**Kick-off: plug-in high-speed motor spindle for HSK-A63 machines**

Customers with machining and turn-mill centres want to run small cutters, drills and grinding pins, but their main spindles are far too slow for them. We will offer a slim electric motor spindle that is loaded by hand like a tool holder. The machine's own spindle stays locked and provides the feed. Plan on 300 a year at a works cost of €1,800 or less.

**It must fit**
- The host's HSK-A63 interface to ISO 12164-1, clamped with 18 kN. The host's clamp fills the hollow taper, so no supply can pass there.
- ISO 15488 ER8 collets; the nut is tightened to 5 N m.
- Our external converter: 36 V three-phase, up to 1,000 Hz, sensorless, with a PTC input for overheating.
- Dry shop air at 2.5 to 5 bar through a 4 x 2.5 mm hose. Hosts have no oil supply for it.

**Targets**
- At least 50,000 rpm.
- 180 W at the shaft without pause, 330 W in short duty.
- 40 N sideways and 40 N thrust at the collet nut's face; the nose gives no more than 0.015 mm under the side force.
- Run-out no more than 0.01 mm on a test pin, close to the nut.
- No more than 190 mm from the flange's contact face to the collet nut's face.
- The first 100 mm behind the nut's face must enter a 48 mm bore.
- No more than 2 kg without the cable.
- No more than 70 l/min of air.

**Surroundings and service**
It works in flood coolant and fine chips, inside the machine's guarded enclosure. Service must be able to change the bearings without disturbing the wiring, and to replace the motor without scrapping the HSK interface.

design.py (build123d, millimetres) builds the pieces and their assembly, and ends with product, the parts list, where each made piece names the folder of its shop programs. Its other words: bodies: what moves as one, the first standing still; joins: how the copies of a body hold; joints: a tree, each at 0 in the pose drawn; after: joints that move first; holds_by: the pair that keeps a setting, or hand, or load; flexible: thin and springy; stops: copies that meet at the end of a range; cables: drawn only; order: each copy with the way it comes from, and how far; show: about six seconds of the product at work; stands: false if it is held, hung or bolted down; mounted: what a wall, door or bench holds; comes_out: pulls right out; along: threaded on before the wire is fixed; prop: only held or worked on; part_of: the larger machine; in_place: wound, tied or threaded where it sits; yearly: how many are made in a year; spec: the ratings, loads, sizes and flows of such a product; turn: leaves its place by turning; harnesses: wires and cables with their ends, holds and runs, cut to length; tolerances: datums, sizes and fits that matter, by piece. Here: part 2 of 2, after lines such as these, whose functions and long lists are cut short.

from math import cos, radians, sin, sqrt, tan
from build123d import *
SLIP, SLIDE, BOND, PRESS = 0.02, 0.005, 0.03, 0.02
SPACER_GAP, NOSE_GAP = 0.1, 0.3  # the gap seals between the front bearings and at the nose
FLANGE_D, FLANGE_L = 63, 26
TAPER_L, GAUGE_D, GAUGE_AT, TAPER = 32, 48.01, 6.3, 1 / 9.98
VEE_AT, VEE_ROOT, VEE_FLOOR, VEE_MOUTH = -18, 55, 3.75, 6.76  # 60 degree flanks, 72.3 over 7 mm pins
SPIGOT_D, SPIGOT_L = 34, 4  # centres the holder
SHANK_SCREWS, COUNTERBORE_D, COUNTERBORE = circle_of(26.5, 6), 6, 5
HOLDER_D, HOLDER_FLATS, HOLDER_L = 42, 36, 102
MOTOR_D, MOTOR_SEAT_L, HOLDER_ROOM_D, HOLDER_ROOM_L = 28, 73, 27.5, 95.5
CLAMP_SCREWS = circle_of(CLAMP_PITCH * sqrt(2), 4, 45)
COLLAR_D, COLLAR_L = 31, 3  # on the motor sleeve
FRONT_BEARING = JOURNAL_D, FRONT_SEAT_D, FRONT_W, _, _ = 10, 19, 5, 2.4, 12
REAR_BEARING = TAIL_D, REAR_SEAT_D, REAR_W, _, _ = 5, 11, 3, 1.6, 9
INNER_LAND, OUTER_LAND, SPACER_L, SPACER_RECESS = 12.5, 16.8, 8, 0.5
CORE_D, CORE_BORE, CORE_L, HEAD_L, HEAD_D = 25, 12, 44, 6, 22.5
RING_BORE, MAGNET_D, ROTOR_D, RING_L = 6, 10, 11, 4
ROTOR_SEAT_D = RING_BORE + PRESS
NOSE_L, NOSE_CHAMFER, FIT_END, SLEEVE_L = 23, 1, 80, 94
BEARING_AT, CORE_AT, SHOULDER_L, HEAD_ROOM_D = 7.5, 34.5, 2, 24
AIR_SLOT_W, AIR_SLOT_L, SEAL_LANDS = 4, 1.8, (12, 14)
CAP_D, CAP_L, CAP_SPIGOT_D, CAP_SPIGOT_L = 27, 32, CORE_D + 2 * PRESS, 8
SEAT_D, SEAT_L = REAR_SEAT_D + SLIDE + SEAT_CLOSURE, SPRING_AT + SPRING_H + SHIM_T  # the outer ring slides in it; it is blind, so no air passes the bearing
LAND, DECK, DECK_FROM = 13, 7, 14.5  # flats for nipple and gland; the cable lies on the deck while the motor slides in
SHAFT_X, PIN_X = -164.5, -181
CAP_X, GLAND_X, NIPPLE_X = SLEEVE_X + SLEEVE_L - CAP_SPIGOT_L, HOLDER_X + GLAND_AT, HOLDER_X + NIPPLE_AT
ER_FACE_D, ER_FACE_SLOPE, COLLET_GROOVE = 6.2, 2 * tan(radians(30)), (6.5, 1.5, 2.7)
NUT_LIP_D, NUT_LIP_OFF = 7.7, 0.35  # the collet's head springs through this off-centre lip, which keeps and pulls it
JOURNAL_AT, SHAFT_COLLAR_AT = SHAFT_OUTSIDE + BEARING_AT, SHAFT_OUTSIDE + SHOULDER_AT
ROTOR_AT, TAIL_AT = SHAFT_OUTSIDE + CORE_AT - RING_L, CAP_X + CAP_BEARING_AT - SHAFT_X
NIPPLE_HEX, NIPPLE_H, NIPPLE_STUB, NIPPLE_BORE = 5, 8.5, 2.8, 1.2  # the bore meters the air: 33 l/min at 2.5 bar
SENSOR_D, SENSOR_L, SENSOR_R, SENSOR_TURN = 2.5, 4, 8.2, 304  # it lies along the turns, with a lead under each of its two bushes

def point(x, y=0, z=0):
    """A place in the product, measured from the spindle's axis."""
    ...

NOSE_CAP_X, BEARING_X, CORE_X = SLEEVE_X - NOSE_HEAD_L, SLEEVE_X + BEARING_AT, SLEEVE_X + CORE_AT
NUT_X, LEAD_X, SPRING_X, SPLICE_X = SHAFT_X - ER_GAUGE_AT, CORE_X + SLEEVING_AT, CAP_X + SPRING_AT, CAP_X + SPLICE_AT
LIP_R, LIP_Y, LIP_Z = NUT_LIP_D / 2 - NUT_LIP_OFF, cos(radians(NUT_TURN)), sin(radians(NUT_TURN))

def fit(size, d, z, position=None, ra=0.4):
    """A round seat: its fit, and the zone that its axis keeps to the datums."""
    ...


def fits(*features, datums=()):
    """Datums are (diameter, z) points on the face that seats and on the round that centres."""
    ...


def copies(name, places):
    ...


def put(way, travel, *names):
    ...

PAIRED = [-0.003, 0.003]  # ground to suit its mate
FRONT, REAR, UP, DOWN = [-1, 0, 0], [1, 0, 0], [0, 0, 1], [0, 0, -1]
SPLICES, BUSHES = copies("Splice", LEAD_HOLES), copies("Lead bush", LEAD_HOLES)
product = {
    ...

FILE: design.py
    "order": [
        {"group": "rotor", "steps": [  # balanced last, to G1, on its two rings; it goes in and comes out at the nose as one unit
            {"put": ["Shaft-1"]},
            put(REAR, 65, "Balance ring-1"), put(REAR, 60, "Magnet-1"), put(REAR, 60, "Magnet sleeve-1"), put(REAR, 20, "Balance ring-2"),
            put(FRONT, 45, "Front bearing inner ring-2", "Front bearing outer ring-2"),
            put(FRONT, 40, "Inner spacer-1"), put(FRONT, 40, "Outer spacer-1"),
            put(FRONT, 30, "Front bearing inner ring-1", "Front bearing outer ring-1"), put(FRONT, 25, "Labyrinth nut-1"),
            put(REAR, 10, "Rear bearing inner ring-1", "Rear bearing outer ring-1")]},
        {"group": "stator", "steps": [{"put": ["Stator core-1"]}, {"put": ["Winding-1"], "in_place": "wound"},
                                      put([0, -sin(radians(SENSOR_TURN)), cos(radians(SENSOR_TURN))], 15, "Thermistor-1"),
                                      put(REAR, 15, *BUSHES)]},
        {"group": "nose", "steps": [{"put": ["Nose cap-1"]}, put(REAR, 10, "Nose O-ring-1")]},  # the O-ring stretches over the thread
        {"group": "cap", "steps": [{"put": ["Rear cap-1"]}, put(FRONT, 10, "Shim-1"), put(FRONT, 10, "Wave spring-1")]},  # stuck in with grease
        {"group": "motor", "steps": [
            {"put": ["Motor sleeve-1"]}, put(REAR, 70, "@stator"), put(REAR, 15, "@cap"),
            put(DOWN, 20, "Lock washer-1"), put(DOWN, 20, "Earth screw-1"), put(DOWN, 15, *SPLICES),
            {"put": ["Potting-1"], "in_place": "poured"},  # after the insulation test, with a split silicone plug round the cores in the port
            put(FRONT, 95, "@rotor"), put(FRONT, 25, "@nose")]},
        {"group": "chuck", "steps": [
            {"put": ["Collet nut-1"]},  # the collet comes in tilted, hooks behind the lip, and clicks straight
            {"put": ["Collet-1"], "path": [[0.1, NUT_LIP_OFF * LIP_Y, NUT_LIP_OFF * LIP_Z], [15, 0, 0]],
             "turn": {"at": point(NUT_X + COLLET_GROOVE[1], -LIP_R * LIP_Y, -LIP_R * LIP_Z), "axis": [0, LIP_Z, -LIP_Y], "angle": 8}}]},
        {"put": ["Shank-1"]}, put(FRONT, 10, "Holder-1"), put(REAR, 65, *copies("Shank screw", SHANK_SCREWS)),
        put(FRONT, 100, "@motor"), put(FRONT, 40, "Clamp flange-1"),
        put(FRONT, 25, *copies("Clamp screw", CLAMP_SCREWS)),
        put(UP, 25, "Cable gland-1"), put(UP, 20, "Air nipple-1"),
        put(FRONT, 15, "@chuck"), put(FRONT, 25, "Test pin-1"),
    ],
    "show": [
        {"move": {"loosen": 720}, "seconds": 0.9}, {"move": {"tool": 14}, "seconds": 0.6}, {"move": {"tool": 0}, "seconds": 0.6},
        {"move": {"loosen": 0}, "seconds": 0.9}, {"move": {"spindle": 2160}, "seconds": 3, "steady": True},
    ],
    "tolerances": {
        # The taper is ground to a gauge: 48.010 +-0.003, angle AT3, run-out 0.003 to the register
        "Shank": fits(fit("H5", SPIGOT_D, 2 - FLANGE_L), datums=[(VEE_ROOT, 0), (SPIGOT_D, 2 - FLANGE_L)]),
        "Holder": fits(fit("h5", SPIGOT_D + PRESS, HOLDER_L + 2), fit("H5", MOTOR_D, MOTOR_SEAT_L / 2, 0.008),
                       datums=[(HOLDER_D - 4, HOLDER_L), (SPIGOT_D + PRESS, HOLDER_L + 2)]),
        "Motor sleeve": fits(fit(PAIRED, MOTOR_D - SLIDE, SLEEVE_L / 2), fit("H5", FRONT_SEAT_D, BEARING_AT + FRONT_W, 0.008),
                             fit("H5", CORE_D, FIT_END, 0.008), datums=[(COLLAR_D - 1.5, NOSE_L), (MOTOR_D - SLIDE, SLEEVE_L / 2)]),
        "Rear cap": fits(fit("h5", CAP_SPIGOT_D, CAP_SPIGOT_L / 2), fit(PAIRED, SEAT_D, SEAT_L / 2, 0.007),
                         datums=[(1 - CAP_D, CAP_SPIGOT_L), (CAP_SPIGOT_D, CAP_SPIGOT_L / 2)]),
        # The collet's cone is ground to a gauge: angle AT3, Ra 0.2, run-out 0.002 to the journals
        "Shaft": fits(fit([-0.003, 0.001], JOURNAL_D, JOURNAL_AT + FRONT_W),  # ground to suit the pair's bores, 0 to 0.002 tight, to keep its preload
                      fit("h5", ROTOR_SEAT_D, ROTOR_AT + CORE_L),
                      fit([0, 0.004], TAIL_D, TAIL_AT + REAR_W / 2, 0.008),  # a light drive fit; the spring keeps the ring at its shoulder
                      datums=[(INNER_LAND - 1, SHAFT_COLLAR_AT), (JOURNAL_D, JOURNAL_AT + FRONT_W)]),
        "Inner spacer": fits(fit("H5", JOURNAL_D + SLIDE, SPACER_L / 2), fit("h6", INNER_LAND, SPACER_L / 2, 0.008),
                             {"at": [0, INNER_LAND / 2 - 0.5, SPACER_L], "place": 0.001},
                             datums=[(INNER_LAND - 1, 0), (JOURNAL_D + SLIDE, SPACER_L / 2)]),
        "Outer spacer": fits(fit("h5", FRONT_SEAT_D - SLIP, SPACER_L / 2), fit("H6", INNER_LAND + SPACER_GAP, SPACER_L / 2, 0.01),
                             {"at": [0, OUTER_LAND / 2 + 0.5, SPACER_L], "place": 0.001},
                             datums=[(OUTER_LAND + 1, 0), (FRONT_SEAT_D - SLIP, SPACER_L / 2)]),
        "Stator core": fits(fit("h7", CORE_D - BOND, CORE_L / 2, ra=1.6)),
        "Balance ring": fits(fit("H6", RING_BORE, RING_L / 2, ra=0.8)),
        "Magnet sleeve": fits(fit("H7", MAGNET_D, CORE_L / 2, ra=1.6)),
        "Nose cap": fits(*[fit("H8", d + NOSE_GAP, z, ra=1.6) for d, z in zip(SEAL_LANDS, (2, 4.5))]),
        "Labyrinth nut": fits(*[fit("h8", d, z, ra=1.6) for d, z in zip(SEAL_LANDS, (2, 4.5))]),
    },
    "spec": {
        "size": [TAPER_L - PIN_X, FLANGE_D, FLANGE_D], "grams": 1700, "rpm": 60000, "volts": 36,
        "watts": 370,  # in short duty, at 7 A; 210 without pause, at 4 A; 0.09 N m takes 11 A, for seconds
        "mates": [["Shank-1", "HSK-A63 holder"], ["Shaft-1", "ER8 chuck"]],
        "loads": [{"on": "Collet-1", "newtons": 49, "way": [0, 1, 0], "at": point(NUT_X)},
                  {"on": "Collet-1", "newtons": 50, "way": REAR, "at": point(NUT_X)},
                  {"joint": "spindle", "newton_metres": 0.09}, {"in": "Motor sleeve-1", "bar": 5}],
        "flows": [{"of": "air", "bar": 5, "in": point(NIPPLE_X, 0, LAND + NIPPLE_H - 1), "out": point(NOSE_CAP_X + 0.5, 0, SEAL_LANDS[0] / 2 + NOSE_GAP / 4)}],
    },
}
